We equip public vocational colleges and municipal repair workshops, and buy by open tender.
We need an open, single-table fiber laser cutting machine for sheet metal.

1. Volume: 200 machines a year.
2. Cutting: 3000 x 1500 mm field, 1.5 kW laser, focus set by the control.
3. Motion: 80 m/min and 1 g on both horizontal axes. Positioning within 0.1 mm per metre, repeatability within 0.05 mm.
4. Loading: sheets of up to 700 kg are pushed in at the front from trolleys with rollers 820 mm above the floor.
5. Space: at most 5.5 x 3.5 m, with the operator's station in any position, and 2.1 m high. Room for emptying scrap is extra.
6. Transport: at most 3500 kg, and within the 2.55 m road width once loose and unbolted items are off.
7. Supplies: 380 V three-phase, at most 15 kW including the chiller. We provide the chiller, the extraction blower with a 200 mm pipe, nitrogen at 20 bar, oxygen and compressed air.
8. Safety: the machines stand in controlled laser rooms where everyone wears eye protection, so no enclosure is wanted. Electrics to EN 60204-1. An emergency stop within reach at the operator's station and at both ends. Moving parts must not trap fingers (ISO 13854).
9. Environment: teaching workshops with grinding dust, 5 to 40 °C. Guides and electrics must be protected.
10. Upkeep: one technician replaces worn sheet supports without tools, and empties scrap without lifting gear. Guides, motors and drives must be of common sizes, so that we can tender for spares.
11. Operator's station: it turns to face either end of the machine, and takes a monitor with a VESA 100 mount.
12. Price: at most 35,000 euros ex works, without chiller and blower.

---

**What has to move, and how far**

The first choice is whether the sheet or the head travels. A 3 m sheet that travels 3 m needs at least 6 m of floor, and I have 5.5. So the sheet lies still, a gantry runs along the bed (Y), and a carriage crosses it (X). A fixed table also suits the price, since it needs no shuttle.

Three load cases govern: 700 kg lying on the table, the gantry accelerating at 1 g, and a person stepping or leaning on whatever sticks out. I estimate 200 kg for the gantry, 44 kg for the carriage, and 7 kg for the Z slide with its head.

**Driving 250 kg at 1 g**

A ball screw is the obvious precise drive. With 3.5 m between supports and a 35 mm core, it whirls at about 530 rpm. At 40 mm lead that is 21 m/min, so it is out. Linear motors would do it, but not at this price. I take helical module 2 racks. A 30-tooth pinion moves 200 mm a turn, and behind a 5:1 reducer a 2000 rpm servo gives exactly 80 m/min.

Each side of the gantry has its own motor, because the carriage can stand near one end. There, that side drives 100 + 0.89 x 51 = 145 kg. The motor's own rotor, geared 5:1, counts for about 28 kg more, so 1 g takes 173 x 9.81 = 1.70 kN. A 1.5 kW motor gives 7.16 N m x 5 x 0.95 / 31.8 mm = 1.07 kN continuously, and three times that at peak. It can therefore accelerate for (1.07 / 1.70)² = 40 % of the time. A 1 kW motor gives 0.71 kN, good for less than 20 %, which is too little for small contours. Even the 1.5 kW motor's temperature needs a test. In X, 51 kg and the rotor's 24 need 0.74 kN at 1 g, which 1 kW gives almost continuously.

The Z axis has a 16 x 10 ball screw and a 400 W servo: 30 m/min and about 0.7 kN for 7 kg. Such a steep screw runs back under load, so this motor has a brake. The stroke is 120 mm. It ends 11 mm below the slat tips, for thin sheet and worn slats.

**A straight bed from stock tube**

Racks and rails are only as straight as what they lie on. A cast bed would be stiff, but its patterns and weight don't suit the price. I weld the bed from sawn steel tube, with top beams of 150 x 200 x 10 on eight posts a side. The longest span between posts is 915 mm. With that side's 145 kg in its middle, the beam sags about 0.003 mm.

Welding pulls the frame out of true, so 60 x 50 bars are welded on as seats. After stress relief, the lands and shoulders for rail and rack are milled in one clamping of the whole bed. The size 30 rails are 1950 mm apart and 4000 mm long. Slots and a jack screw set each pinion's mesh.

**The gantry**

The beam could be the same steel tube, at about 113 kg. A ribbed aluminium extrusion weighs about 74 kg and brings its rail and rack seats with it, ready for a light milling cut. At 200 machines I use some 450 m a year, which pays for a die. At 1 g, the carriage's 0.5 kN and the beam's own mass bend it sideways by about 0.07 mm, and only while it accelerates.

The beam stands on I-section risers, on aluminium shoes with three ball blocks each. A riser's foot spans two blocks 200 mm apart, so that the beam cannot nod. Braking puts about 2 kN on each: (37 kg x 0.34 m + 51 kg x 0.5 m) x 9.81 / 0.2 m.

**Carrying the sheet, catching the scrap**

Sixty-three toothed slats of 3 mm steel stand loose in the slots of four carriers, and are changed by hand. If only six slats carried the whole sheet, each with its load in the middle of a 544 mm span, the stress below the teeth would be 1144 N x 544 / 4 / 1568 mm³ = 99 MPa. The carriers lie on cross bars 1180 mm apart. Of six such slats, spread under a 3 m sheet, one can stand in the middle of a carrier's span. With its load right above the carrier, that makes 1144 x 1180 / 4 / 1936 mm³ = 174 MPa below the slots. Mild steel yields at 235 MPa. Slats and carriers stay unpainted, because the head senses its height electrically through the sheet.

Ball rollers on both decks stand at 820 mm, level with the trolleys and 4 mm above the slat tips, so that a sheet does not butt against the teeth. Only eight of the front deck's twelve lie under a sheet 1500 mm wide. As the middle of a full load crosses the deck, nearly all of it can rest on one row, and a stiff, uneven sheet may touch only two balls there, 194 mm to one side of its middle and 582 mm to the other. The nearer one then takes 700 x 582 / 776 = 525 kg. A 25 mm ball takes only 60 kg, so the front deck has 45 mm balls for 600 kg each. They hang in aluminium seats 26 mm thick, which bridge the walls of the bearers under the deck.

A scrap conveyor costs too much. Six hoppers slide the scrap into three trays, which roll out to the right on wheels. A 220 mm square duct runs between the hoppers to the 200 mm exhaust pipe.

**Leading a stiff fiber to a moving head**

The delivery fiber must not bend tighter than 150 mm. The Y chain lies in a trough along the right side and bends at 272. The X chain lies behind the beam and bends at 150. It needs a separator, not yet in the model, because on its inner wall the fiber would bend at 134.5. The Z chain arches over the head at 142.5, so the fiber is tied along its outer wall, at 154. Motor leads, gas, water and signals share the chains.

**Dust and fingers**

Pleated bellows cover the Y and X guides. At the front buffers 318 mm remain for a Y bellows that closes to 306, which is tight: the buffers may give only 12 mm. The right X bellows leaves its buffer only 3 mm. Whether they stop gantry and carriage in that has to be worked out. A tall sheet cover is the Z screw's only seal. Filtered air is blown into a closed cabinet at the rear.

The shoes pass 25 mm above the side skins, which is room for a finger. Bellows, strikers and pinion guards pass only 3 mm above, so no finger gets in. The console arm keeps the desk 101 mm from the gantry covers, because a hand needs 100 mm; an arm 30 mm shorter would leave 71 mm, which is safe only for a finger. Limit switches trip 60 mm before the Y buffers. With the carriage at one end, that side's 173 kg carries 154 J at full speed. Against its motor's peak of 3.2 kN it stops in 48 mm (about 42 with the carriage in the middle), which leaves 12 mm, or 9 ms, for the control to react; that is to be tested.

There are three stop buttons: on the desk, at the front right, and at the rear. They cut the laser at once, let the controller brake the axes, and drop the power after 0.5 s.

**Building and servicing it**

The covers are laser-cut and folded sheet, which needs no tooling at this volume. Rails, blocks, racks, reducers, servos, head, source and switchgear are bought in common sizes.

The welded and milled bed is levelled on six feet. Source, rails and racks follow, then skins, cabinet, table and decks. Shoes and risers go on next, then the beam with its rails already fitted, the carriage, and the head. Chains and leads are laid before the hood and bellows close over them. Console and trays come last. For service, the hood slides off to the right without disturbing the leads.

**Check against the brief**

The X chain's separator and the changes called for below are not yet in the model that follows, and they hold up its release.

- Field: met. The travel between limit switches is 3050 x 1530 mm. The source is 1.5 kW and the head focuses itself.
- Speed: met by gearing, 80 m/min. 1 g: peak force suffices; motor temperature to be tested.
- Accuracy: to be tested. From 20 to 40 °C the aluminium beam outgrows steel by up to 0.24 mm per metre, so the control must correct X from a temperature sensor on the beam. The side load this puts on the Y blocks has to be worked out.
- 700 kg on the table: met by calculation. Loading: missed; to be tested once changed. The front balls bear the load, but the slats have no rollers: at a friction of 0.2, a full sheet takes 1.4 kN to push across them. Rollers lifted between the slats by compressed air must carry the sheet in to a rear stop, short of the rear deck's 35 kg balls, that sinks with them, out of the nozzle's way; their room and cost have to be worked out.
- A person's weight on the trough or the desk: still to be calculated.
- Space: met without the light curtains, to be checked with them. 4.89 m long, 3.06 m wide with the desk swung out, and more if the light curtains need the room, 1.82 m high.
- Mass: about 3 t, to be weighed. Road width: met, 2.38 m without trays and console arm.
- Supplies: pipe and gases met. Source, motors and controls take about 9.6 kW, which leaves about 5 kW for chiller and losses. To be tested with your chiller.
- Stops: met. Finger gaps: met at skins and guards, missed under the nozzle, which comes down on an open table, and beside the table and the rear deck, which the gantry's inner walls pass at 8 to 13 mm. Light curtains round the table and the rear deck must cut the laser and stop the axes when someone reaches in; their distance has to be worked out from the stopping time. Electrical tests to EN 60204-1 and cabinet temperature at 40 °C: to be done.
- Dust: Y and X guides and the cabinet are protected. The Z guides are open from below, which is a miss: a bellows must close them, its folded length has to be worked out, and the seal is to be tested. The laser source stands outside the cabinet in an unsealed bay, which must be closed unless its maker rates it for grinding dust.
- Upkeep: met for the slats, which lift out at 2.6 kg each. The trays roll out, but how one person empties a full one of 26 litres has to be settled.
- Operator's station: met. It turns 180 degrees and takes VESA 100.
- Price: not costed; this must be done, changes included, against your 35,000 euros. Stock tube, folded sheet, racks, the extruded beam and the fixed table serve it.

There is one more weak spot. The duct has no dampers, so the blower draws on all three bays at once. Each bay needs one that opens only under the head.

design.py (build123d, millimetres) builds the pieces and their assembly, and ends with product, the parts list, where each made piece names the folder of its shop programs. Its other words: bodies: what moves as one, the first standing still; joins: how the copies of a body hold; joints: a tree, each at 0 in the pose drawn; stops: copies that meet at the end of a range; couples: gears, screws, belts and cables; cables: drawn only; order: each copy with the way it comes from, and how far; show: about six seconds of the product at work; slings: cloth or cord fast to two bodies; carries: the load of its use; yearly: how many are made in a year; spec: the ratings, loads, sizes and flows of such a product; drives: what moves each axis; tools: tool points with their payload; unit: two parts of one bought reducer or screw. Part 1 of 6:

FILE: design.py
"""Open single-table fiber laser cutter, 3000 x 1500 field. X runs across the bed, Y along it from the front panel."""
import math
from contextlib import contextmanager
from functools import cache

from build123d import *


PITCH = {3: 0.5, 4: 0.7, 5: 0.8, 6: 1, 8: 1.25, 10: 1.5, 12: 1.75, 20: 2.5}
CLEAR = {3: 3.4, 4: 4.5, 5: 5.5, 6: 6.6, 8: 9, 10: 11, 20: 22}
SINK = {4: 8, 5: 10, 6: 11, 8: 15}  # counterbores of cap screws
CLINCH = {4: (5.4, 7.9), 5: (6.4, 8.7)}  # press-in nuts for sheet: hole and body
UP, DOWN, LEFT, RIGHT, FRONT, REAR = (0, 0, 1), (0, 0, -1), (-1, 0, 0), (1, 0, 0), (0, -1, 0), (0, 1, 0)
SIDES = (-1, 1)
SKIN, PLATE = 2, 3  # sheet for covers and panels; sheet for decks, hoppers and trays

# ---- Body
LENGTH, HALF, MID_Y = 4800, 1090, 2400
SKIRT_Z, BAND_LOW, BAND_HIGH, SKIN_TOP, SKIN_LIP = 85, 277, 307, 757, 11  # the gantry's shoes pass 25 above the lips, a finger's room by ISO 13854
DECK_Z, DECK_LIP, DECK_DEPTH, CORNER, SEAM = 775, 25, 238, 32, 2
WHITE_SLANT, GREY_SLANT = (3180, 3445), (3097, 3355)  # y of the slanted edges, below and above
BAND_LAP, STUD_LAP = 35, 19  # the band behind both skins, and the studs in that lap
GREY_HANGER_Y, HOOK_Y, HOOK_Z, HOOK_JOG = range(400, 3201, 700), range(400, 3001, 650), (330, 346, 362, 397), 2.5  # the grey skins hook over the band
SIDE_STUD_Y, FRONT_STUD_X = range(400, 3000, 630), range(-1000, 1001, 400)
HANGER_Y, RETURN_HANGER_Y, FRONT_HANGER_X, REAR_HANGER_X = range(400, 4401, 800), 130, 388, 600
WHITE_HANGER_Y, CABINET_HANGER_X, LONG_HANGER_X = (3600, 4550), -600, (0, 590)
HANGER_W, HANGER_H, HANGER_REACH, HANGER_HOLE = 60, 33, 60, 48
LIGHT_HALF, LIGHT_FULL, LIGHT_PITCH, LIGHT_CELL = 930, 500, 16, (12.5, 9)
DIFFUSER, TAPE = (2 * LIGHT_HALF + 20, BAND_HIGH - BAND_LOW + 10), (9, 1.1)  # the foam tape's width and thickness: it lets the acrylic grow on the steel
DIFFUSER_Y, LIGHT_Z = 2 * SKIN + TAPE[1], (BAND_LOW + BAND_HIGH) / 2
ROLLER_EARS, ROLLER_FLANGE, FRONT_BALL, REAR_BALL, BALL_PROUD = 56, 1.5, 45, 19, 4  # the balls of both decks carry the sheet just above the slats' tips
FRONT_ROLLER_X, FRONT_ROLLER_Y = [388 * (k - 2.5) for k in range(6)], (60, 178)
BALL_BODY, BALL_RIM, BALL_HOLE, BALL_SEAT, BALL_SEAT_SCREWS = (62, 34.5), (75, 4), 64, (100, 88, 26), (36, 34)  # a front ball hangs by its rim in a seat, and reaches through deck and bearer
REAR_DECK_HALF, REAR_DECK_Y, REAR_DECK_LIP = 890, (3848, 4758), 36
REAR_DECK_MID = sum(REAR_DECK_Y) / 2
REAR_ROLLER_X, REAR_ROLLER_Y = [326 * (k - 2.5) for k in range(6)], [REAR_DECK_MID + 230 * (k - 1.5) for k in range(4)]
GUARD_TOP, GUARD_FLANGE, GUARD_SCREW_Z = 778, 17, 655
TROUGH_X, TROUGH_Y, TROUGH_TOP = 1215, (105, 4790), 270
BRACKET_Y, BRACKET_T, BRACKET_DEPTH, BRACKET_RELIEF = (500, 1700, 2900, 4250), 8, (60, 20), 3  # under the trough, clear of the trays and feet; its depth at root and tip
BRACKET_ROOT, BRACKET_PAD, BRACKET_PLAY = (935, 1020), (1150, TROUGH_X), 0.5  # where it is welded to the bed, where the trough lies on it, and room for the paint
CABLE_PORT = (3935, 305, 160, 110)  # y, z, length and height of the opening to the trough
FRONT_STOP_AT = (185, 718)  # y, z of the stop button at the loading end, on the right

# ---- Rear panel
DOOR_X, DOOR_Z, DOOR_W, DOOR_H, DOOR_DEPTH, DOOR_LAP, DOOR_GAP = 521, 412, 782, 350, 20, 20, 3
GASKET, HINGE, HINGE_OUT, HINGE_Z = (12, 4.5), (12, 30, 7, 22), 16, 120  # width and height of the foam; barrel, half length, pin and its length
LOCK_X, LOCK_D, TONGUE, TONGUE_RAMP = 185, 22, (43, 19, 4), (6, 2.5)
STRIP_Z, FAN_X, GLAND_X, SWITCH_X, STOP_X, PANEL_STUD_X = 680, (-820, -680), -560, -440, -300, -200  # above the doors; controls stand over 600 high, by EN 60204-1
GAS_HOLE_X, SMALL_UNION_X, UNION_X = 110, (660, 715), (775, 840)  # water to the head and back, and to the source and back
GLAND, SMALL_UNION, UNION = (32, 36, 18, 31, 8), (14, 17, 6, 12, 12), (20, 24, 12, 16, 12)  # thread, across flats, cable or tube, height, thread's length
BUTTON_HOLE, CONTACTS, SWITCH_BODY = 22.3, (30, 47), (64, 75)  # IEC 60947-5-1 mounting hole; width and depth behind the panel
FAN, FAN_HOLES, FAN_FLANGE, FAN_OPENING, FILTER, GRILLE = (120, 38), 105, 5, 114, (126, 8), (7, 11)
EXIT_FILTERS, DOOR_STUD = [(x, 70) for x in (-100, 150)], (-320, 60)  # from the cabinet door's middle, to the right and down

# ---- Welded bed
TOP_BEAM, BOTTOM_BEAM = (150, 200, 10), (150, 150, 6)  # width, height, wall
POST, LOW_CROSS, HIGH_CROSS, CROSS_BAR = (150, 100, 6), (100, 150, 6), (200, 100, 6), (20, 150)
BED_X, BED_Y, BED_LOW, BED_Z = 995, (20, 4780), 87, 692
INNER_X, LOW_TOP = BED_X - TOP_BEAM[0] / 2, BED_LOW + BOTTOM_BEAM[1]
POST_H = BED_Z - TOP_BEAM[1] - LOW_TOP
BAY = 1180
BAR_Y = [275 + BAY * k for k in range(4)]
BAY_Y = [y + BAY / 2 for y in BAR_Y[:3]]
POST_Y, LOW_CROSS_Y, HIGH_CROSS_Y = [70, *BAR_Y[1:], *BAY_Y, 4730], [70, *BAR_Y, 4730], (120, 3940, 4590)
FOOT_X, FOOT_Y, FOOT, FOOT_PLATE = 990, (245, MID_Y, 4555), (170, 165, 66, 8), (70, 100, 20)
DUCT, DUCT_Y, PIPE_D, PIPE_END = 220, (225, BAR_Y[3] + CROSS_BAR[0] / 2), 200, 4830
DUCT_Z, INLET, INLET_PITCH = LOW_TOP + DUCT / 2, (30, 110), 90
HOPPER_Z, HOPPER_DEPTH, OUTLET_X, OUTLET_HALF = 600, 355, 480, 205
CHUTE, CHUTE_Z = (OUTLET_X + 2, OUTLET_HALF + 2), (80, HOPPER_Z - HOPPER_DEPTH - 2.3)  # half its inside; it ends 4 above the tray's rim, so that the duct draws through the slats
RUNNER, RUNNER_Z, RUNNER_OUT, RUNNER_MOUTH, TRAY_STOP = (58, 72, 4), 60, 275, (250, 38), (6, 12)
TRAY, TRAY_Z, TRAY_TRAVEL, WHEEL, WHEEL_X, AXLE = (2 * CHUTE[0] + 4 * PLATE, 2 * CHUTE[1] + 4 * PLATE, 66), 10, 1750, (50, 19), 380, (10, 20, 13)  # axle: shoulder, its length, thread's length
HANDLE, HANDLE_R, HANDLE_HALF, HANDLE_X, HANDLE_Z = (20, 2), 50, 120, 1262, (43, 330)  # the tray's handle rises outside the trough
FRONT_BEARER, FRONT_BEARER_L, REAR_BEARER, REAR_BEARER_L = (100, 80, 5), 210, (50, 100, 5), 780
CONDUIT_AT, CONDUIT_D = (-880, 275), 40  # x, z of the console's leads along the bed
APRON_X, APRON_Y = (875, 917), (3845, 4695)  # closes the gap beside the rear deck
VENT = 7  # closed tubes breathe while they are welded

# ---- Slat table
TABLE_TUBE, TABLE_HALF = (60, 120, 4), 888
TABLE_Y, TABLE_L = (BAR_Y[0] + BAR_Y[3]) / 2, 3 * BAY + TABLE_TUBE[0]
CARRIER_T, CARRIER_H, SLOT_PLAY, SLOT_MOUTH = 6, 116, 0.3, 2  # the slots of the inner and outer carriers bear on opposite faces of a slat, so that it cannot tip
CARRIER_X = [s * x for s in SIDES for x in (272, 815)]
SLATS, SLAT_PITCH, SLAT_H, SLAT_TIP = 63, 55, 80, 816
TEETH, TOOTH_PITCH, TOOTH_H, TOOTH_LAND = 59, 28, 24, 2
LUG, LUG_X = (28, 40, 10), 903
REAR_DECK_Z = BED_Z + REAR_BEARER[1] + PLATE

BEAM_Y, BEAM_Z, CARRIAGE_X = 2005, 1010, -20
Y_LIMITS, Y_RUN_OUT, X_LIMIT, X_RUN_OUT = (-1335, 1715), 60, 765, 45
Y_RANGE, X_RANGE = [y + s * Y_RUN_OUT for y, s in zip(Y_LIMITS, SIDES)], [s * (X_LIMIT + X_RUN_OUT) - CARRIAGE_X for s in SIDES]
Z_RANGE, FOCUS, SWIVEL = (-120, 0), 12, (-180, 0)

# ---- Profile rails: width, height, waist, pitch, screw, hole, counterbore and its depth; blocks: height, gap, width, length, holes apart, their depth
RAIL = {30: (28, 26, 20.5, 80, 8, 9, 14, 12), 25: (23, 22, 16.6, 60, 6, 7, 11, 9), 15: (15, 15, 11, 60, 4, 4.5, 7.5, 5.3)}
BLOCK = {30: (45, 6, 60, 97.4, 40, 10), 25: (40, 5.5, 48, 84, 35, 8), 15: (28, 4.3, 34, 61.4, 26, 5)}
SHOULDER = 3  # the milled edge against which a long rail is screwed down

# ---- Rack drives: helical module 2, 30 teeth, 200 mm a turn, 5:1
RACK, RACK_PITCH, RACK_SCREW, RACK_SINK, MODULE, PINION_TEETH, FEED, RATIO = 24, 125, 9, 7, 2, 30, 200, 5
RACK_FOOT = 18  # the width of its land: the teeth overhang, so that the pinion runs clear
PINION_R = FEED / math.pi / 2
MESH = RACK - MODULE + PINION_R  # from the rack's back to the pinion's axis
MOTOR_PLATE, MOTOR_SLOTS, PILOT, PINION_HOLE = (140, 180, 12), (60, 152), 110, 76
REDUCER_H, REDUCER_SHAFT, REDUCER_BOLTS, SERVO_BOLTS, PINION_DROP = 110, 88, 92, 102.5, 97
Y_SERVO_L, X_SERVO_L, Z_SERVO_L, KEY, KEY_Z, HUB_D, HUB_TOP = 167, 147, 150, (8, 10, 32), -70, 56, -50
HUB_SLIT, HUB_SCREW = 1.5, (-22, 8, -60)
JACK, JACK_GAP, JACK_SCREWS = (15, 40, 16), 7, 26
BUFFER, PLUG_OUT, ANGLED_PLUG, LEAD_HOLE = (30, 30, 8, 15), 15, (55, 40), 7  # buffer: across, long, stud and its length
SENSOR_L, SENSOR_OUT, SENSOR_GAP = 40, 17, 2  # the controller brakes inside the field; beyond it the limit switches meet steel flags

# ---- Y axis
RAIL_X, Y_RAIL_L, SEAT_BAR, RAIL_LAND, RACK_LAND = 975, 4000, (60, 50), 45, 25
RACK_X, SEAT_X = RAIL_X + 16, RAIL_X - 26
SEAT_L = Y_RAIL_L / 2  # two bars a side are butt-welded and then milled as one; the shop's longest table takes no whole one
SHOE_T = 20
SHOE_Z = BED_Z + RAIL_LAND + BLOCK[30][0] + SHOE_T
Y_STOP, Y_BUFFER_X, Y_BUFFER_Z = (30, 40, 72), 1049, 749
Y_FLAG, Y_FLAG_X = (12, 120, SHOE_Z - SHOE_T - SENSOR_OUT - SENSOR_GAP - BED_Z), 1024
Y_BELLOWS_X, Y_BELLOWS_Z, Y_PLEAT, Y_PLEAT_PITCH = (937, 1087), (SKIN_TOP + 3, 787), 20, 17  # bellows, strikers and guards pass too close over the lips for a finger; the pleats still have room at the buffers
ANCHOR_X, ANCHOR_W, ANCHOR_FOOT, ANCHOR_SCREWS = sum(Y_BELLOWS_X) / 2, 124, 40, (60, 24)

# ---- Gantry ends: from the Y rail's centre, the beam's front and the shoe's top
SHOE_X, SHOE_Y, SHOE_BLOCKS, SHOE_NOTCH = (-72, 155), (-42, 548), (25, 225, 485), (114, 160, 260)
Y_DRIVE = (RACK_X - RAIL_X + MESH, 355)
STRIKER_T, STRIKER_Z, STRIKER_SCREWS, COVER_SCREWS = 10, (-58, 48), (25, 85), [(0, 34), (80, 34)]
STRIKER_SCREW_Z = -8  # the heads stand clear above the bellows
RISER_W, RISER_WEB, RISER_FLANGE, RISER_H, RISER_L, RISER_SLANT = 140, 24, 20, BEAM_Z - SHOE_Z, 255, 30  # its foot spans two blocks, so that the beam cannot nod
RISER_SCREWS, RISER_DOWELS = [(s * 48, y) for s in SIDES for y in (38, 122)], [(s * 48, 92) for s in SIDES]
RISER_FOOT_SCREWS = RISER_SCREWS + [(s * 48, 225) for s in SIDES]
INNER_SCREW_Y, Y_ARM_SCREW_X, Y_ARM_T = (20, 250, 480), (131, 145), 8
Y_SENSORS, SHOE_OIL = [(Y_FLAG_X - RAIL_X, y) for y in (SHOE_Y[0] + 18, SHOE_Y[1] - 18)], (76, 100)
SKIRT_X, SKIRT_SCREW_X, SKIRT_SCREW_Y = (82, Y_BELLOWS_X[1] - RAIL_X), 92, (-235, -40, 40, 235)  # the guard before each pinion
COVER_X, COVER_FRONT, COVER_STEP, COVER_REAR, COVER_R = 160, -55, 200, 560, 25
COVER_LOW, COVER_TALL, COVER_BOX, COVER_KNEE, CHEEK_X, BOX_X = 18, 458, 316, 194, 55, 45
CABLE_NOTCH, CABLE_NOTCH_Y, EDGING = (90, 112, 10), 255, (1.5, 4)  # width, depth, corner; the edging's wall and lap
VENT_Y, VENT_Z, VENT_FIELD, VENT_PITCH, VENT_SCREW_Z = (-37, 74), (48, 430), (26, 62), 20, 75

# ---- Beam: from its lower front edge
BEAM_HALF, BEAM_D, BEAM_H, RACK_SEAT_Z, RAIL_SEAT_Z, RELIEF = RAIL_X + COVER_X - SKIN, 145, 170, 178, 198, 4
FRONT_RAIL_Z, TOP_RAIL_Y, X_RACK_Y, X_RAIL_L, X_RACK_L = 45, 121, 105, 1860, 1750
BEAM_CELLS = [(24, 68, 18, 84), (76, 135, 18, 84), (24, 68, 92, 160), (76, 135, 92, 156)]
BEAM_END_SCREWS = [(14, FRONT_RAIL_Z), (14, 150)]
X_STOP, X_STOP_Y, X_STOP_SCREW_X, X_STOP_SCREWS, X_BUFFER_Z = (40, 56, 42), 47, 12, (36, 58), 195
X_FLAG, X_FLAG_Z, X_FLAG_SCREWS, X_SENSOR_X = (60, 25, 20), 130, 30, 85
X_FLAG_X = X_LIMIT + X_SENSOR_X + X_FLAG[0] / 2
TRAY_ARM_T, TRAY_ARM_W, TRAY_ARM_X, TRAY_ARM_SCREWS, CHAIN_TRAY_X, CHAIN_TRAY_Z = 6, 60, (-700, -100, 600), (46, 106), (-895, 780), 87
X_BELLOWS_Y, X_BELLOWS_Z, X_PLEAT, X_PLEAT_PITCH = (-50, 173), (-12, 5, 248), 23, 26

# ---- Cable chains: the hinged links are drawn as one hollow band with an eared flange at each end
CHAIN_W, CHAIN_T, CHAIN_WALL, CHAIN_EARS, CHAIN_FLANGE, FABRIC = 85, 42, 1.5, 100, 114, 1.5
FIBER_R = 150  # the delivery fiber's least bend; in the Z chain it lies along the outer wall
Y_CHAIN_X, Y_CHAIN_TOP, Y_CHAIN_FIXED, Y_CHAIN_BEND = 1153, 650, 2150, 1233
X_CHAIN_Y, X_CHAIN_TOP, X_CHAIN_FIXED, X_CHAIN_BEND = 280, CHAIN_TRAY_Z + SKIN + CHAIN_T / 2 + 2 * FIBER_R, 20, -535
Z_CHAIN_Y, Z_CHAIN_TOP, Z_CHAIN_FOOT, COLLAR_TOP = (-185, 100), 810, 520, 628
Z_CHAIN_SEAT, Z_CHAIN_SEAT_Z = (68, 70), 583  # its end and its width; sunk in the hood, so that the chain has the whole stroke

# ---- Carriage: from the middle of the beam's lower front edge
SADDLE_HALF, SADDLE_T, SADDLE_H, X_BLOCKS, TOP_T, TOP_REAR = 100, 20, 406, 55, 25, 175
SADDLE_BACK, TOP_Z = -BLOCK[25][0], RAIL_SEAT_Z + BLOCK[25][0]
SADDLE_FRONT = SADDLE_BACK - SADDLE_T
SADDLE_BOLTS = [(x, TOP_Z + TOP_T / 2) for x in (-82, -25, 25, 82)]
X_DRIVE_Y = X_RACK_Y - MESH
END_T, END_Y, END_TOP = 6, (-66, 215), 300
END_SCREWS = [(-50, 90), (-50, 200), (50, TOP_Z + TOP_T / 2), (160, TOP_Z + TOP_T / 2)]
BACK_SCREWS, TOP_OIL = [(x, TOP_Z + TOP_T / 2) for x in (-60, 0, 60)], (19, 162)
HOOD_X, HOOD_Y, HOOD_Z, HOOD_STEP = SADDLE_HALF + END_T, (-185, 375), (-55, 608), (-27, 565, 25)
HOOD_SCREWS, Z_COVER_SCREWS = [(-20, 282), (195, 282)], [(-160, -5), (-160, 520)]
HOOD_FLANGE, HOOD_FLANGE_Z, HOOD_BACK_SCREWS = 28, (270, 400), [(16 - HOOD_X, z) for z in (290, 380)]
HOOD_VENT_Y, HOOD_VENT_Z, HOOD_VENT_PITCH = (-26, 345), (440, 512, 575), 21
Z_COVER_FRONT, Z_COVER_FACE, Z_COVER_TOP, Z_COVER_TIP, Z_COVER_NOTCH = -284, 62, 613, (-170, -88), 35

# ---- Z axis
Z_RAIL_X, Z_RAIL_L, Z_RAIL_MID, Z_SEAT, Z_BLOCKS = 52, 300, 170, (16, 25), (180, 285)
SLIDE_BACK, SLIDE_T, SLIDE_HALF, SLIDE_Z = SADDLE_FRONT - Z_SEAT[1] - BLOCK[15][0], 15, 70, (8, 320)
SCREW_Y, SCREW_TOP, SCREW_L, LEAD, NUT_Z, NUT_BOLTS = -88, 330, 210, 10, 305, 26.87
SEAT_HALF, SEAT_FRONT, HEAD_SEAT_Z, TAIL_SEAT_Z, SEAT_BOLTS, CAP_SCREWS, Z_BUFFER = 33, -110, (325, 346), (105, 125), 24, 21, (25, -104, 20)
NUT_HOUSING_H, NUT_HOUSING_BOLTS = 40, [(s * 25, z) for s in SIDES for z in (275, 295)]
Z_MOUNT, Z_MOUNT_BOLTS, Z_SERVO_BOLTS, Z_SENSOR_Z, Z_SENSOR_LEAD = (55, -122, 12), 44, 49.5, (290, 148), (-75, 175)
Z_DOWEL, Z_MOUNT_DOWELS, SEAT_DOWELS = (8, 20), 28, 12  # they keep motor and screw in line
Z_ARM_SCREWS = [(s * 10, 308) for s in SIDES]
HEAD_AXIS, HEAD_HOLES = 75.5, [(s * 50, z) for s in SIDES for z in (111, 189)]  # the head's mounting face
NOZZLE_DIP = 11  # the stroke ends below the slats' tips, for thin sheet and worn slats
TIP_Y, TIP_Z = SLIDE_BACK - SLIDE_T - HEAD_AXIS, SLAT_TIP - NOZZLE_DIP - Z_RANGE[0] - BEAM_Z
LENS_Z, CELL, HEAD_H, PLUG_L, WATER_Z = 150, (44, 30), 364, 90, (132, 215)
COUPLING, SPACER_H, NIP, CAP_T = (32, 368, 403), 6, 0.3, 5  # the bearings stand proud of their seat by the nip, the narrowest of ISO 492 too, and the cap clamps them
# Servos by flange: pilot and its height, screws apart, screw, flange thickness, shaft and its length, encoder cap and its length, plug
SERVO = {130: (PILOT, 5, SERVO_BOLTS, 8, 12, 22, 55, 80, 35, 24), 60: (50, 3, Z_SERVO_BOLTS, 5, 7, 14, 30, 52, 28, 14)}

# ---- Console
POST_AT, DESK_Z, DESK_T, ARM, ARM_R, ARM_Z, SLEEVE, FIT = (-1466, 812), 916, 6, (60, 45, 6), 6, 46, (72, 56), 0.4
ELBOW_UP, ELBOW_OUT, ELBOW_CORNER, SOCKET_DEPTH, SLEEVE_X, ARM_END = 104, 90, 18, 45, -1165, -1045
GRIP_SCREWS = [(s * 11, d) for s in SIDES for d in (12, 32)]  # across the tube, and from the socket's mouth
ARM_FLANGE, ARM_FLANGE_SCREWS = (120, 200, 20), [(s * 40, z) for s in SIDES for z in (80, 140)]
PIVOT_D, PIVOT_BORE, PIVOT_L, PIVOT_FLANGE, BUSH_D, BUSH_FLANGE, BUSH_L = 30, 18, 58, (76, 16), 36, (46, 3), 30
SOCKET_H, STOP_PIN_AT, STOP_PIN, STOP_SEAT, BRAKE_Z, BRAKE_L, GROMMET_D = 130, (24, 18), (8, 24), 16, -42, 30, 22
PIVOT_SCREWS = [(20 * math.cos(math.radians(a)), 20 * math.sin(math.radians(a))) for a in range(0, 181, 60)]
SOCKET_TOP = DESK_Z - DESK_T - PIVOT_FLANGE[1] - BUSH_FLANGE[1]
DESK_HALF, DESK_Y, STAND_W, STAND_D, STAND_L, STAND_Y, TILT = 225, (-232, -52, 45), 160, 50, 400, -32, 13
MONITOR, BEZEL, MONITOR_UP, VESA = (300, 486, 32), 21, 60, 100
KEYBOARD, KEYBOARD_AT, MOUSE_AT = (350, 125, 22), (-35, -162), (180, -178)
DESK_STOP_AT, RESET_AT, DESK_LEAD_AT, KEY_UP = (192, -85), (120, -76), (58, 8), 163  # stop and reset button on the desk, the laser's key in the stand

# ---- Rear bay
PANEL_T = 4
FLOOR_X, FLOOR_Y, FLOOR_Z, FLOOR_RIM = (112, 915), (3835, 4778), LOW_TOP + PANEL_T, 20
FLOOR_SCREWS = [(x, y) for x in (200, 860) for y in (3846, 4750)]
# The sealed cabinet lies behind the left door: under the rear header, and rising behind it to the switches
CABINET_X, CABINET_Y, CABINET_Z = [s * DOOR_W / 2 - DOOR_X for s in SIDES], (4330, 4700), (588, 750)
PANEL_X, PANEL_Y, PANEL_Z, PANEL_H, PANEL_FOOT = (-886, -156), 4340, LOW_TOP + SKIN, 300, 435
PANEL_SCREWS, EARTH_AT = [(-865, 4750), (-180, 4750)], (-270, 4750)
ENTRY, ENTRY_AT, ENTRY_PITCH = (140, 76), (4610, 515), 16  # the leads' window in the cabinet's right wall
GAS_X, GAS_Z, GAS_ROOF = (160, 560), (615, 750), 80  # the valves hang outside, in free air and away from oil and switchgear
GAS_SCREWS = [(x, z) for x in (GAS_X[0] + 15, GAS_X[1] - 15) for z in (627, 725)]
BOARD, BOARD_HOLES, BOARD_AT, STANDOFF = (70, 100, 1.6), (60, 90), (-230, 85), 10
BOARD_SUPPLY, BOARD_INPUTS, BOARD_OUTPUTS = (-8, -43), (-28, 0), [(28, y) for y in range(30, -31, -12)]  # outputs: brake, three valves, pump, light
# Width, length, height; where it is screwed; the places on that sheet
DEVICES = {
    "Servo drive": ((85, 180, 180), "panel", [(-840, 180), (-750, 180), (-660, 180)]),
    "Z servo drive": ((60, 160, 150), "panel", [(-582, 180)]),
    "Breaker row": ((144, 85, 70), "panel", [(-472, 232)]),
    "Contactor": ((45, 85, 90), "panel", [(-372, 232)]),
    "Safety relay": ((45, 85, 100), "panel", [(-322, 232)]),
    "Terminal row": ((110, 50, 40), "panel", [(-235, 232)]),
    "Motion controller": ((160, 100, 40), "panel", [(-455, 85)]),
    "Computer": ((240, 170, 70), "foot", [(-715, 4650)]),
    "Power supply": ((97, 159, 30), "foot", [(-525, 4650)]),
    "Height controller": ((110, 150, 50), "foot", [(-380, 4650)]),
    "Laser source": ((440, 600, 133), "floor", [(400, 4420)]),
    "Oil pump": ((110, 110, 200), "floor", [(780, 4670)]),
    "Valve block": ((200, 70, 70), "gas", [(290, 675)]),
    "Regulator": ((110, 60, 70), "gas", [(475, 675)]),
}
GAS_INLETS = {"Valve block": (-60, 0), "Regulator": (0,)}  # nitrogen and air; oxygen
EAR = 8  # from a device's case to its screws


# ================================================================ Features that many pieces share

def aim(point, way):
    """A place whose z axis points along way."""
    return Plane(point, x_dir=REAR if way[0] else RIGHT, z_dir=way).location


def at_x(x):
    return Plane.YZ.offset(x)


def at_y(y):
    """Sketches on it are (x, z), and a positive extrusion runs to the front."""
    return Plane.XZ.offset(-y)


def grid(a, b):
    return [(u * a / 2, v * b / 2) for u in SIDES for v in SIDES]


def row(length, pitch):
    count = round(length / pitch)
    return [(k - (count - 1) / 2) * pitch for k in range(count)]


def block(x, y, z, mode=Mode.ADD):
    with Locations((sum(x) / 2, sum(y) / 2, sum(z) / 2)):
        Box(abs(x[1] - x[0]), abs(y[1] - y[0]), abs(z[1] - z[0]), mode=mode)


def rod(d, z0, z1, mode=Mode.ADD):
    with Locations((0, 0, (z0 + z1) / 2)):
        Cylinder(d / 2, abs(z1 - z0), mode=mode)


def drilled(d, depth, spots, face=UP):
    """Holes from the spots, on a face that looks that way."""
    with Locations(*[aim(spot, face) for spot in spots]):
        Cylinder(d / 2, depth, align=(Align.CENTER, Align.CENTER, Align.MAX), mode=Mode.SUBTRACT)


def tapped(size, depth, spots, face=UP):
    """Blind threads, drilled three pitches deeper."""
    drilled(size, depth, spots, face)
    drilled(round(size - PITCH[size] + 0.01, 1), depth + 3 * PITCH[size], spots, face)


def counterbored(size, depth, sink, spots, face=UP):
    drilled(CLEAR[size], depth, spots, face)
    drilled(SINK[size], sink, spots, face)


def countersunk(depth, spots, face):
    """For M5 screws, ISO 10642."""
    with Locations(*[aim(spot, face) for spot in spots]):
        CounterSinkHole(CLEAR[5] / 2, 5.7, depth, 90)


def outline(*points):
    """A flat outline; a third number rounds that corner."""
    flat = [p[:2] for p in points]
    turn = sum(a[0] * b[1] - a[1] * b[0] for a, b in zip(flat, flat[1:] + flat[:1]))
    with BuildSketch() as shape:
        Polygon(*(flat if turn > 0 else flat[::-1]), align=None)
        for point in points:
            if len(point) > 2:
                fillet(shape.vertices().sort_by_distance(point[:2])[0], point[2])
    return shape.sketch


def folded(points, t, radii=None):
    """The section of a folded strip: the points run along one face, and the metal lies to their left."""
    line = [Vector(p) for p in points]
    ways = [(b - a).normalized() for a, b in zip(line, line[1:])]
    lefts = [Vector(-way.Y, way.X) for way in ways]
    near, far = [points[0]], [tuple(line[0] + lefts[0] * t)[:2]]
    for k, inner in enumerate(radii or [t] * (len(points) - 2)):
        turns_left = ways[k].cross(ways[k + 1]).Z > 0
        corner = line[k + 1] + (lefts[k] + lefts[k + 1]) * (t / (1 + lefts[k].dot(lefts[k + 1])))
        near.append((*points[k + 1], inner + t * turns_left))
        far.append((corner.X, corner.Y, inner + t * (not turns_left)))
    return outline(*near, points[-1], tuple(line[-1] + lefts[-1] * t)[:2], *far[::-1])


def tube_section(width, height, wall):
    with BuildSketch() as shape:
        RectangleRounded(width, height, 2 * wall)
        RectangleRounded(width - 2 * wall, height - 2 * wall, wall, mode=Mode.SUBTRACT)
    return shape.sketch


def pan(corners, depth, t):
    """A lid with its top on z = 0; every side of the anticlockwise outline is folded down, and the corners close."""
    points = [Vector(p) for p in corners]
    ways = [(b - a).normalized() for a, b in zip(points, points[1:] + points[:1])]
    outs = [Vector(way.Y, -way.X) for way in ways]
    roots = [p - (outs[k - 1] + outs[k]) * (2 * t / (1 + outs[k - 1].dot(outs[k]))) for k, p in enumerate(points)]
    laps = [t * math.tan(math.radians(ways[k - 1].get_angle(ways[k])) / 2) - 0.2 for k in range(len(points))]
    with BuildPart() as lid:
        with BuildSketch():
            Polygon(*roots, align=None)
        extrude(amount=-t)
        for k, way in enumerate(ways):
            end, length = roots[(k + 1) % len(roots)], (roots[(k + 1) % len(roots)] - roots[k]).length
            with BuildSketch(Plane(end - way * 0.5, x_dir=outs[k], z_dir=-way)):
                add(folded([(2 * t, -depth), (2 * t, 0), (-0.4, 0)], t))
            extrude(amount=length - 1)
            lap = laps[(k + 1) % len(roots)]
            with BuildSketch(Plane(end + way * lap, x_dir=outs[k], z_dir=-way)):
                add(outline((t, -depth), (2 * t, -depth), (2 * t, -2 * t - 1), (t, -2 * t - 1)))
            extrude(amount=length + lap + laps[k])
    return lid.part


def mirrored(part):
    with BuildPart() as other:
        mirror(part, about=Plane.YZ)
    return other.part


# ================================================================ Welded bed

BED_L = BED_Y[1] - BED_Y[0]
HANGER_X = HALF - SKIN - HANGER_HOLE
SIDE_HANGER_Y = [RETURN_HANGER_Y, *HANGER_Y]
TOP_HANGER_Y = [RETURN_HANGER_Y, *GREY_HANGER_Y, *WHITE_HANGER_Y]
HEADER_SCREWS = [(x, CABINET_Y[1] - HANGER_HOLE) for x in (CABINET_HANGER_X, *LONG_HANGER_X)]
ANCHOR_Y = [(DECK_DEPTH, 1), (REAR_DECK_Y[1] + SKIN, -1)]  # the back of each bellows anchor, and the way its foot points
ANCHOR_HOLES = [(ANCHOR_X + s * ANCHOR_SCREWS[0] / 2, y + way * ANCHOR_SCREWS[1]) for y, way in ANCHOR_Y for s in SIDES]


@cache
def make_top_beam_right():
    width, height, wall = TOP_BEAM
    with BuildPart() as beam:
        with BuildSketch(Plane.XZ):
            add(tube_section(*TOP_BEAM))
        extrude(amount=BED_L / 2, both=True)
        drilled(6, wall, [(x - BED_X, y - MID_Y, height / 2) for x, y in [(HANGER_X, y) for y in TOP_HANGER_Y] + ANCHOR_HOLES])
        drilled(6, wall, [(-width / 2, y - MID_Y, GUARD_SCREW_Z - BED_Z + height / 2) for y in HANGER_Y], LEFT)
    return beam.part


def make_top_beam_left():
    return mirrored(make_top_beam_right())


def bottom_beam(side):
    width, height, wall = BOTTOM_BEAM
    with BuildPart() as beam:
        with BuildSketch(Plane.XZ):
            add(tube_section(*BOTTOM_BEAM))
        extrude(amount=BED_L / 2, both=True)
        drilled(CLEAR[20], height, [(side * (FOOT_X - BED_X), y - MID_Y, height / 2) for y in FOOT_Y])
        drilled(6, wall, [(side * (HANGER_X - BED_X), y - MID_Y, -height / 2) for y in SIDE_HANGER_Y], DOWN)
        if side < 0:  # for the console's flange
            drilled(6, wall, [(width / 2, POST_AT[1] + y - MID_Y, ARM_Z + z - BED_LOW - height / 2) for y, z in ARM_FLANGE_SCREWS], RIGHT)
    return beam.part


def make_bottom_beam_right():
    return bottom_beam(1)


def make_bottom_beam_left():
    return bottom_beam(-1)


@cache
def make_post():
    with BuildPart() as post:
        with BuildSketch():
            add(tube_section(*POST))
        extrude(amount=POST_H)
        drilled(VENT, POST[2], [(0, -POST[1] / 2, POST_H / 2)], FRONT)
    return post.part


def cross_tube(size, holes=(), face=UP):
    with BuildPart() as tube:
        with BuildSketch(Plane.YZ):
            add(tube_section(*size))
        extrude(amount=INNER_X, both=True)
        if holes:
            drilled(6, size[2], [(x, y, face[2] * size[1] / 2) for x, y in holes], face)
        drilled(VENT, size[2], [(0, 0, -size[1] / 2)], DOWN)
    return tube.part


@cache
def make_low_cross_tube():
    return cross_tube(LOW_CROSS)


def make_front_sill():
    return cross_tube(LOW_CROSS, [(s * FRONT_HANGER_X, SKIN + HANGER_HOLE - LOW_CROSS_Y[0]) for s in SIDES], DOWN)


def make_bay_sill():
    return cross_tube(LOW_CROSS, [(x, y - BAR_Y[3]) for x, y in FLOOR_SCREWS if y < PANEL_Y])


def make_rear_sill():
    with BuildPart() as sill:
        add(cross_tube(LOW_CROSS, [(x, y - LOW_CROSS_Y[-1]) for x, y in [*FLOOR_SCREWS, *PANEL_SCREWS, EARTH_AT] if y > PANEL_Y]))
        drilled(6, LOW_CROSS[2], [(s * REAR_HANGER_X, LENGTH - SKIN - HANGER_HOLE - LOW_CROSS_Y[-1], -LOW_CROSS[1] / 2) for s in SIDES], DOWN)
    return sill.part


def make_front_header():
    return cross_tube(HIGH_CROSS, [(s * FRONT_HANGER_X, SKIN + HANGER_HOLE - HIGH_CROSS_Y[0]) for s in SIDES])


def make_bay_header():
    return cross_tube(HIGH_CROSS)


def make_rear_header():
    return cross_tube(HIGH_CROSS, [(x, y - HIGH_CROSS_Y[2]) for x, y in HEADER_SCREWS])


@cache
def make_cross_bar():
    with BuildPart() as bar:
        block((-INNER_X, INNER_X), (-CROSS_BAR[0] / 2, CROSS_BAR[0] / 2), (-CROSS_BAR[1], 0))
        tapped(8, 18, [(s * LUG_X, 0, 0) for s in SIDES])
    return bar.part


@cache
def make_foot_plate():
    with BuildPart() as plate:
        Box(*FOOT_PLATE)
        Hole(CLEAR[20] / 2)
    return plate.part


@cache
def make_trough_bracket():
    """Welded under the right bottom beam, z = 0; the skirt's flange and the trough's floor slide in over its relief."""
    (heel, root), (pad, tip), (deep, shallow) = BRACKET_ROOT, BRACKET_PAD, BRACKET_DEPTH
    floor = SKIRT_Z - SKIN - BRACKET_PLAY - BED_LOW
    relief = floor - BRACKET_RELIEF
    with BuildPart() as bracket:
        with BuildSketch(Plane.XZ):
            add(outline((heel, 0), (heel, -deep, 5), (HANGER_X, -deep), (tip, -shallow, 5), (tip, floor, 3), (pad, floor),
                        (pad - BRACKET_RELIEF, relief), (root, relief, 5), (root, 0)))
        extrude(amount=BRACKET_T / 2, both=True)
    return bracket.part


@cache
def make_foot():
    width, length, height, t = FOOT
    with BuildPart() as foot:
        with BuildSketch(Plane.XZ):
            add(folded([(-width / 2, height), (-width / 2, 0), (width / 2, 0), (width / 2, height)], t, [12, 12]))
        extrude(amount=length / 2, both=True)
        drilled(20, t, [(0, 0, t)])
    return foot.part


@cache
def make_duct_half():
    """Two of them, one turned over, make the square duct; each bay has a row of inlets."""
    middle = sum(DUCT_Y) / 2
    with BuildPart() as half:
        with BuildSketch(Plane.XZ):
            add(folded([(DUCT / 2, PLATE - DUCT / 2), (DUCT / 2, DUCT / 2), (PLATE - DUCT / 2, DUCT / 2)], PLATE))
        extrude(amount=(DUCT_Y[1] - DUCT_Y[0]) / 2, both=True)
        with BuildSketch(at_x(DUCT / 2)):
            with Locations(*[(y - middle, 0) for y in BAY_Y]):
                with GridLocations(INLET_PITCH, 1, 5, 1):
                    SlotOverall(INLET[1], INLET[0], rotation=90)
        extrude(amount=-PLATE, mode=Mode.SUBTRACT)
    return half.part


def make_duct_end():
    with BuildPart() as end:
        with BuildSketch(Plane.XZ):
            RectangleRounded(DUCT, DUCT, 6)
        extrude(amount=PLATE)
    return end.part


def make_bulkhead():
    with BuildPart() as wall:
        with BuildSketch(Plane.XZ):
            add(outline((-INNER_X, 0), (INNER_X, 0), (INNER_X, HOPPER_Z - LOW_TOP), (-INNER_X, HOPPER_Z - LOW_TOP)))
            with Locations((0, DUCT / 2)):
                Circle(PIPE_D / 2 - 5, mode=Mode.SUBTRACT)
            with Locations((CONDUIT_AT[0], CONDUIT_AT[1] - LOW_TOP)):
                Circle(CONDUIT_D / 2, mode=Mode.SUBTRACT)
        extrude(amount=-PLATE)
    return wall.part


def make_exhaust_pipe():
    with BuildPart() as pipe:
        with BuildSketch(Plane.XZ):
            Circle(PIPE_D / 2)
            Circle(PIPE_D / 2 - PLATE, mode=Mode.SUBTRACT)
        extrude(amount=DUCT_Y[1] + PLATE - PIPE_END)
    return pipe.part


def hopper_corners():
    """The upper faces of a hopper's plates, from the middle of its bay on the ridge; the first two corners lie level."""
    rim, wall, knee = (BAY - CROSS_BAR[0]) / 2 - 2.1, INNER_X - 2, LOW_TOP + DUCT + 1.8 - HOPPER_Z
    waist = rim + (rim - OUTLET_HALF) * knee / HOPPER_DEPTH
    ridge, shoulder = (2.5, rim, 0), (DUCT / 2 - 4, waist, knee)
    corner, outlet = (wall, rim, 0), (OUTLET_X, OUTLET_HALF, -HOPPER_DEPTH)

    def front(p):
        return p[0], -p[1], p[2]

    return {"outer": [front(corner), corner, outlet, front(outlet)], "inner": [ridge, front(ridge), front(shoulder), shoulder],
            "end": [corner, ridge, shoulder, (DUCT / 2 + 0.15, waist, knee), (DUCT / 2 + 0.15, OUTLET_HALF, -HOPPER_DEPTH), outlet]}


def hopper_plane(kind, sx=1, sy=1):
    """The middle plane of a hopper's plate, in the quarter that the signs give."""
    a, b, c = (Vector(sx * x, sy * y, z) for x, y, z in hopper_corners()[kind][:3])
    normal = (b - a).cross(c - a).normalized()
    return Plane((a + b) / 2 - normal * math.copysign(PLATE / 2, normal.Z), x_dir=b - a, z_dir=normal)


def hopper_plate(kind):
    with BuildPart() as plate:
        with BuildSketch():
            add(outline(*[tuple(hopper_plane(kind).to_local_coords(Vector(p)))[:2] for p in hopper_corners()[kind]]))
        extrude(amount=PLATE / 2, both=True)
    return plate.part


@cache
def make_hopper_outer():
    return hopper_plate("outer")


@cache
def make_hopper_inner():
    return hopper_plate("inner")


@cache
def make_hopper_end():
    return hopper_plate("end")


@cache
def make_chute_half():
    """Two of them, one turned round, join a bay's hoppers to its tray; the duct lies in their notches."""
    a, b = CHUTE[0] + PLATE, CHUTE[1] + PLATE
    with BuildPart() as half:
        with BuildSketch(Plane.XY.offset(CHUTE_Z[0])):
            add(folded([(a, PLATE - b), (a, b), (-a, b)], PLATE))
        extrude(amount=CHUTE_Z[1] - CHUTE_Z[0])
        block((-DUCT / 2, DUCT / 2), (0, b), (LOW_TOP, CHUTE_Z[1]), Mode.SUBTRACT)
    return half.part


@cache
def make_runner():
    """Its ledge guides the scrap tray, and falls back to a wide mouth; a tab at each end is welded to a bottom beam."""
    (ledge, height, t), (length, width) = RUNNER, RUNNER_MOUTH
    end = INNER_X - 4 * t
    with BuildPart() as runner:
        with BuildSketch(Plane.YZ):
            add(folded([(0, height), (0, 0), (ledge, 0)], t))
        extrude(amount=end, both=True)
        with BuildSketch():
            for s in SIDES:
                add(outline((s * (end - length), ledge), (s * end, ledge), (s * end, ledge - width)))
        extrude(amount=t, mode=Mode.SUBTRACT)
        with BuildSketch(Plane.XY.offset(height)):
            add(folded([(-INNER_X, ledge), (-INNER_X, 0), (INNER_X, 0), (INNER_X, ledge)], t))
        extrude(amount=BED_LOW + 12 - RUNNER_Z - height)
    return runner.part


@cache
def make_tray_stop():
    with BuildPart() as stop:
        Box(TRAY_STOP[0], 2 * RUNNER_OUT - 5 * RUNNER[2], TRAY_STOP[1], align=(Align.MAX, Align.CENTER, Align.MIN))
    return stop.part


@cache
def make_scrap_tray():
    """Drawn bottom up; it rolls out sideways under the skirt."""
    a, b = TRAY[0] / 2, TRAY[1] / 2
    with BuildPart() as tray:
        add(pan([(-a, -b), (a, -b), (a, b), (-a, b)], TRAY[2], PLATE))
        for s in SIDES:
            drilled(8.2, PLATE, [(k * WHEEL_X, s * b, TRAY_Z - WHEEL[0] / 2) for k in SIDES], (0, s, 0))
    return tray.part


HANDLE_REACH, HANDLE_RISE = HANDLE_X - TRAY[0] / 2, HANDLE_Z[1] - HANDLE_Z[0]


@cache
def make_tray_handle():
    """A loop of tube from the tray's end wall, x = 0."""
    side = [(0, 0), (HANDLE_REACH, 0), (HANDLE_REACH, HANDLE_RISE)]
    with BuildPart() as handle:
        with BuildLine() as path:
            FilletPolyline(*[(x, -HANDLE_HALF, z) for x, z in side], *[(x, HANDLE_HALF, z) for x, z in side[::-1]], radius=HANDLE_R)
        with BuildSketch(Plane.YZ):
            with Locations((-HANDLE_HALF, 0)):
                Circle(HANDLE[0] / 2)
                Circle(HANDLE[0] / 2 - HANDLE[1], mode=Mode.SUBTRACT)
        sweep(path=path.line)
    return handle.part


@cache
def make_rail_seat():
    """From the rack's back; rail and rack each lie on a land and against a shoulder, all four milled in one set-up."""
    inner, rail = SEAT_X - RACK_X, RAIL_X - RAIL[30][0] / 2 - RACK_X
    outer, top = inner + SEAT_BAR[0], RAIL_LAND + SHOULDER
    with BuildPart() as seat:
        with BuildSketch(Plane.XZ):
            add(outline((inner, 0), (outer, 0), (outer, RACK_LAND), (0, RACK_LAND), (0, RAIL_LAND), (rail, RAIL_LAND), (rail, top), (inner, top)))
        extrude(amount=SEAT_L / 2, both=True)
        tapped(8, 19, [(RAIL_X - RACK_X, y, RAIL_LAND) for y in row(SEAT_L, RAIL[30][3])])
        tapped(6, 15, [(RACK_SCREW, y, RACK_LAND) for y in row(SEAT_L, RACK_PITCH)])
    return seat.part


@cache
def make_y_stop():
    with BuildPart() as stop:
        Box(*Y_STOP, align=(Align.CENTER, Align.CENTER, Align.MIN))
        drilled(BUFFER[2], Y_STOP[1], [(0, Y_STOP[1] / 2, Y_BUFFER_Z - BED_Z)], REAR)
    return stop.part


@cache
def make_y_flag():
    with BuildPart() as flag:
        Box(*Y_FLAG, align=(Align.CENTER, Align.CENTER, Align.MIN))
    return flag.part


@cache
def make_front_bearer():
    middle = DECK_DEPTH / 2
    with BuildPart() as bearer:
        with BuildSketch(Plane.XZ):
            add(tube_section(*FRONT_BEARER))
        extrude(amount=FRONT_BEARER_L / 2, both=True)
        drilled(5, FRONT_BEARER[2], [(s * BALL_SEAT_SCREWS[0], y + s * BALL_SEAT_SCREWS[1] - middle, FRONT_BEARER[1] / 2) for s in SIDES for y in FRONT_ROLLER_Y])
        drilled(BALL_HOLE, FRONT_BEARER[2], [(0, y - middle, FRONT_BEARER[1] / 2) for y in FRONT_ROLLER_Y])
    return bearer.part


@cache
def make_rear_bearer():
    with BuildPart() as bearer:
        with BuildSketch(Plane.XZ):
            add(tube_section(*REAR_BEARER))
        extrude(amount=REAR_BEARER_L / 2, both=True)
        drilled(5, REAR_BEARER[2], [(0, y + s * ROLLER_EARS / 2 - REAR_DECK_MID, REAR_BEARER[1] / 2) for s in SIDES for y in REAR_ROLLER_Y])
    return bearer.part


@cache
def make_apron():
    with BuildPart() as apron:
        Box(APRON_X[1] - APRON_X[0], APRON_Y[1] - APRON_Y[0], PLATE, align=(Align.CENTER, Align.CENTER, Align.MIN))
    return apron.part


# ================================================================ Slat table

SLAT_Y = [(k - (SLATS - 1) / 2) * SLAT_PITCH for k in range(SLATS)]


def table_tube(length):
    """Mitred at both ends; the long side lies toward +y."""
    width, height, _ = TABLE_TUBE
    with BuildPart() as tube:
        with BuildSketch(Plane.YZ):
            add(tube_section(*TABLE_TUBE))
        extrude(amount=length / 2, both=True)
        with BuildSketch():
            add(outline(*[(s * (length / 2 + y - width / 2), y) for s, y in ((1, width), (-1, width), (-1, -width), (1, -width))]))
        extrude(amount=height, both=True, mode=Mode.INTERSECT)
    return tube.part


@cache
def make_table_side():
    return table_tube(TABLE_L)


@cache
def make_table_end():
    with BuildPart() as end:
        add(table_tube(2 * TABLE_HALF))
        drilled(VENT, TABLE_TUBE[2], [(0, -TABLE_TUBE[0] / 2, 0)], FRONT)
    return end.part


@cache
def make_slat_carrier():
    """The play of its slots lies toward +y."""
    near, far, floor, neck = -PLATE / 2, PLATE / 2 + SLOT_PLAY, SLAT_TIP - SLAT_H - BED_Z, CARRIER_H - 2 * SLOT_MOUTH
    with BuildPart() as carrier:
        with BuildSketch(Plane.YZ):
            Rectangle(TABLE_L - 2 * TABLE_TUBE[0], CARRIER_H, align=(Align.CENTER, Align.MIN))
            with Locations(*[(y, 0) for y in SLAT_Y]):
                add(outline((near, floor), (far, floor), (far, neck), (far + SLOT_MOUTH, CARRIER_H), (near - SLOT_MOUTH, CARRIER_H), (near, neck)), mode=Mode.SUBTRACT)
        extrude(amount=CARRIER_T / 2, both=True)
    return carrier.part


@cache
def make_slat():
    half, root = TEETH * TOOTH_PITCH / 2, SLAT_H - TOOTH_H
    flank = (TOOTH_PITCH - TOOTH_LAND) / 2
    teeth = [(x + dx, z) for x in row(2 * half, TOOTH_PITCH) for dx, z in ((-flank, root), (-TOOTH_LAND / 2, SLAT_H), (TOOTH_LAND / 2, SLAT_H), (flank, root))]
    with BuildPart() as slat:
        with BuildSketch(Plane.XZ):
            add(outline((teeth[0][0], 0), *teeth, (teeth[-1][0], 0)))
        extrude(amount=PLATE / 2, both=True)
    return slat.part


@cache
def make_table_lug():
    with BuildPart() as lug:
        Box(*LUG, align=(Align.MIN, Align.CENTER, Align.MIN))
        drilled(CLEAR[8], LUG[2], [(LUG_X - TABLE_HALF, 0, LUG[2])])
    return lug.part


# ================================================================ Skins and decks

SKIN_Y, LIP_ROOT = (DECK_DEPTH + SEAM, LENGTH), SKIN_TOP - 2 * SKIN - 1


def slant(edge, low, z):
    """The y of a slanted edge at height z."""
    return edge[0] + (edge[1] - edge[0]) * (z - low) / (SKIN_TOP - low)


WHITE_STUDS = [(y, BAND_LOW - STUD_LAP) for y in SIDE_STUD_Y] + [(slant(WHITE_SLANT, BAND_LOW, z) + STUD_LAP, z) for z in (420, 660)]
FRONT_ROLLERS = [(x, y) for x in FRONT_ROLLER_X for y in FRONT_ROLLER_Y]
REAR_ROLLERS = [(x, y) for x in REAR_ROLLER_X for y in REAR_ROLLER_Y if x in REAR_ROLLER_X[::5] or y in REAR_ROLLER_Y[::3]]
FRONT_EARS = [(x + s * BALL_SEAT_SCREWS[0], y + s * BALL_SEAT_SCREWS[1]) for x, y in FRONT_ROLLERS for s in SIDES]
REAR_EARS = [(x, y + s * ROLLER_EARS / 2) for x, y in REAR_ROLLERS for s in SIDES]


@cache
def white_skin():
    """The skirt and the tall rear part in one sheet; the outer face lies on x = 0."""
    peak, above = slant(WHITE_SLANT, BAND_LOW, LIP_ROOT), SKIN_TOP + 1
    with BuildPart() as skin:
        with BuildSketch(Plane.XZ):
            add(folded([(-SKIN - HANGER_REACH, SKIRT_Z), (0, SKIRT_Z), (0, SKIN_TOP), (-SKIN_LIP, SKIN_TOP)], SKIN))
        extrude(amount=-SKIN_Y[1])
        with BuildSketch(Plane.YZ):
            add(outline((0, 0), (SKIN_Y[0], 0), (SKIN_Y[0], BAND_LOW), (WHITE_SLANT[0], BAND_LOW, 110), (peak, LIP_ROOT), (peak, above), (0, above)))
        extrude(amount=100, both=True, mode=Mode.SUBTRACT)
        drilled(CLEAR[6], SKIN, [(HANGER_X - HALF, y, SKIRT_Z) for y in HANGER_Y], DOWN)
    return skin.part


def make_white_skin_right():
    with BuildPart() as skin:
        add(white_skin())
        with BuildSketch(Plane.YZ):
            with Locations(CABLE_PORT[:2]):
                RectangleRounded(*CABLE_PORT[2:], 30)
        extrude(amount=-SKIN, mode=Mode.SUBTRACT)
    return skin.part


def make_white_skin_left():
    return mirrored(white_skin())


@cache
def make_grey_skin_right():
    """The outer face lies on x = 0; the fingers hook under its lip to lift it out."""
    peak = slant(GREY_SLANT, BAND_HIGH, LIP_ROOT)
    with BuildPart() as skin:
        with BuildSketch(Plane.YZ):
            add(outline((SKIN_Y[0], BAND_HIGH), (GREY_SLANT[0], BAND_HIGH, 70), (peak, LIP_ROOT), (SKIN_Y[0], LIP_ROOT)))
        extrude(amount=-SKIN)
        with BuildSketch(at_y(SKIN_Y[0])):
            add(folded([(0, LIP_ROOT), (0, SKIN_TOP), (-SKIN_LIP, SKIN_TOP)], SKIN))
        extrude(amount=SKIN_Y[0] - peak)
    return skin.part


def make_grey_skin_left():
    return mirrored(make_grey_skin_right())


@cache
def make_side_band():
    low, high, lap = BAND_LOW - BAND_LAP, BAND_HIGH + BAND_LAP, BAND_LAP + 5
    with BuildPart() as band:
        with BuildSketch(Plane.YZ):
            add(outline((SKIN_Y[0], low), *[(slant(WHITE_SLANT, BAND_LOW, z) + lap, z) for z in (low, LIP_ROOT)],
                        *[(slant(GREY_SLANT, BAND_HIGH, z) - lap, z) for z in (LIP_ROOT, high)], (SKIN_Y[0], high)))
            with Locations(*WHITE_STUDS):
                Circle(3.5, mode=Mode.SUBTRACT)
        extrude(amount=SKIN / 2, both=True)
    return band.part

def hanger(reach):
    """Spot-welded inside a skin, which lies on x = 0."""
    with BuildPart() as angle:
        with BuildSketch(Plane.XZ):
            add(folded([(-reach, 0), (0, 0), (0, HANGER_H)], SKIN))
        extrude(amount=HANGER_W / 2, both=True)
        drilled(CLEAR[6], SKIN, [(HANGER_REACH - HANGER_HOLE - reach, 0, SKIN)])
    return angle.part


@cache
def make_hanger():
    return hanger(HANGER_REACH)


@cache
def make_long_hanger():
    return hanger(HANGER_REACH + LENGTH - SKIN - CABINET_Y[1])


@cache
def make_skin_hook():
    """Spot-welded inside a grey skin, which lies on x = 0; its tongue drops behind the band."""
    with BuildPart() as hook:
        with BuildSketch(Plane.XZ):
            add(folded(list(zip((-HOOK_JOG, -HOOK_JOG, 0, 0), HOOK_Z)), SKIN))
        extrude(amount=HANGER_W / 2, both=True)
    return hook.part


def front_line(inset=0):
    """The plan of the front, with its bevelled corners."""
    x, corner = HALF - inset, CORNER - inset * (2 - math.sqrt(2))
    return [(-x, DECK_DEPTH), (-x, inset + corner), (corner - x, inset), (x - corner, inset), (x, inset + corner), (x, DECK_DEPTH)]


def front_wrap(height, inset=0):
    with BuildPart() as wrap:
        with BuildSketch():
            add(folded(front_line(inset), SKIN, [6 - inset] * 4))
        extrude(amount=height)
    return wrap.part


def make_front_panel():
    with BuildPart() as panel:
        add(front_wrap(DECK_Z - DECK_LIP - SEAM - BAND_HIGH))
        drilled(BUTTON_HOLE, SKIN, [(HALF, FRONT_STOP_AT[0], FRONT_STOP_AT[1] - BAND_HIGH)], RIGHT)
    return panel.part


def make_front_skirt():
    return front_wrap(BAND_LOW - SKIRT_Z)


def light_cells():
    """Two rows of slanted cells, full in the middle and thinning toward the ends."""
    cells = []
    for k, x in enumerate(row(2 * LIGHT_HALF - LIGHT_PITCH, LIGHT_PITCH)):
        share = 1 - max(abs(x) - LIGHT_FULL, 0) / (LIGHT_HALF - LIGHT_FULL) * 0.85
        cells += [(x + s * 2, s * (LIGHT_CELL[1] + 2.5) / 2) for s in SIDES if (k * 0.38 + s * 0.27) % 1 < share]
    return cells


def make_front_band():
    height = BAND_HIGH - BAND_LOW + 2 * BAND_LAP
    a, b = LIGHT_CELL[0] / 2, LIGHT_CELL[1] / 2
    with BuildPart() as band:
        add(front_wrap(height, SKIN))
        with BuildSketch(at_y(SKIN)):
            with Locations(*[(x, z + height / 2) for x, z in light_cells()]):
                Polygon((-a - 2, -b), (a - 2, -b), (a + 2, b), (2 - a, b), align=None)
            with Locations(*[(x, z) for x in FRONT_STUD_X for z in (BAND_LAP - STUD_LAP, height - BAND_LAP + STUD_LAP)]):
                Circle(3.5)
        extrude(amount=-SKIN, mode=Mode.SUBTRACT)
    return band.part


def make_diffuser():
    with BuildPart() as strip:
        with BuildSketch(Plane.XZ):
            RectangleRounded(*DIFFUSER, 3)
        extrude(amount=-PLATE)
    return strip.part


def make_front_deck():
    with BuildPart() as deck:
        add(pan(front_line(), DECK_LIP, PLATE))
        drilled(CLEAR[5], PLATE, [(x, y, 0) for x, y in FRONT_EARS])
        drilled(BALL_HOLE, PLATE, [(x, y, 0) for x, y in FRONT_ROLLERS])
    return deck.part


@cache
def make_ball_seat():
    """Stands on the front deck, and bridges the walls of the bearer below."""
    width, depth, height = BALL_SEAT
    with BuildPart() as seat:
        Box(width, depth, height, align=(Align.CENTER, Align.CENTER, Align.MIN))
        drilled(BALL_BODY[0] + 0.2, height, [(0, 0, height)])
        counterbored(5, height, 5.5, [(s * BALL_SEAT_SCREWS[0], s * BALL_SEAT_SCREWS[1], height) for s in SIDES])
    return seat.part


def make_rear_deck():
    a, b = REAR_DECK_HALF, REAR_DECK_Y[1] - REAR_DECK_Y[0]
    with BuildPart() as deck:
        add(pan([(-a, 0), (a, 0), (a, b), (-a, b)], REAR_DECK_LIP, PLATE))
        drilled(CLEAR[5], PLATE, [(x, y - REAR_DECK_Y[0], 0) for x, y in REAR_EARS])
    return deck.part


def make_rear_panel():
    inner, top = HALF - SKIN, REAR_DECK_Y[1] + SKIN + 1 - LENGTH
    holes = [(BUTTON_HOLE, (SWITCH_X, STOP_X)), (5, [PANEL_STUD_X]), (CONDUIT_D, [GAS_HOLE_X]), (FAN_OPENING, FAN_X),
             *[(fitting[0] + 0.4, spots) for fitting, spots in ((GLAND, [GLAND_X]), (SMALL_UNION, SMALL_UNION_X), (UNION, UNION_X))]]
    with BuildPart() as panel:
        with BuildSketch(Plane.YZ):
            add(folded([(-SKIN - HANGER_REACH, SKIRT_Z), (0, SKIRT_Z), (0, SKIN_TOP), (top, SKIN_TOP)], SKIN))
        extrude(amount=inner, both=True)
        for s in SIDES:  # room for the side skins' flanges and lips
            block((s * (inner - HANGER_REACH - 2), s * HALF), (-100, 1), (SKIRT_Z - 1, SKIRT_Z + 3 * SKIN), Mode.SUBTRACT)
            block((s * (HALF - SKIN_LIP - 2), s * HALF), (-100, 1), (LIP_ROOT - 1, SKIN_TOP + 1), Mode.SUBTRACT)
        with BuildSketch(Plane.XZ):
            with Locations((0, DUCT_Z)):
                Circle(PIPE_D / 2 + 3)
            with Locations((-DOOR_X, DOOR_Z), (DOOR_X, DOOR_Z)):
                RectangleRounded(DOOR_W - 2 * DOOR_LAP, DOOR_H - 2 * DOOR_LAP, 5)
            for d, spots in holes:
                with Locations(*[(x, STRIP_Z) for x in spots]):
                    Circle(d / 2)
            with Locations(*[(x, STRIP_Z) for x in FAN_X]):
                with GridLocations(FAN_HOLES, FAN_HOLES, 2, 2):
                    Circle(CLEAR[4] / 2)
            with Locations(*GAS_SCREWS):
                Circle(CLINCH[5][0] / 2)
        extrude(amount=SKIN, mode=Mode.SUBTRACT)
        drilled(CLEAR[6], SKIN, [(s * REAR_HANGER_X, -SKIN - HANGER_HOLE, SKIRT_Z) for s in SIDES], DOWN)
    return panel.part


def door(side):
    """A shallow pan with its face on z = 0; its edge sinks into the gasket."""
    a, b = DOOR_W / 2, DOOR_H / 2
    with BuildPart() as leaf:
        add(pan([(-a, -b), (a, -b), (a, b), (-a, b)], DOOR_DEPTH, SKIN))
        drilled(BUTTON_HOLE, SKIN, [(side * (LOCK_X - DOOR_X), 0, 0)])
    return leaf.part


def make_rear_door():
    return door(1)
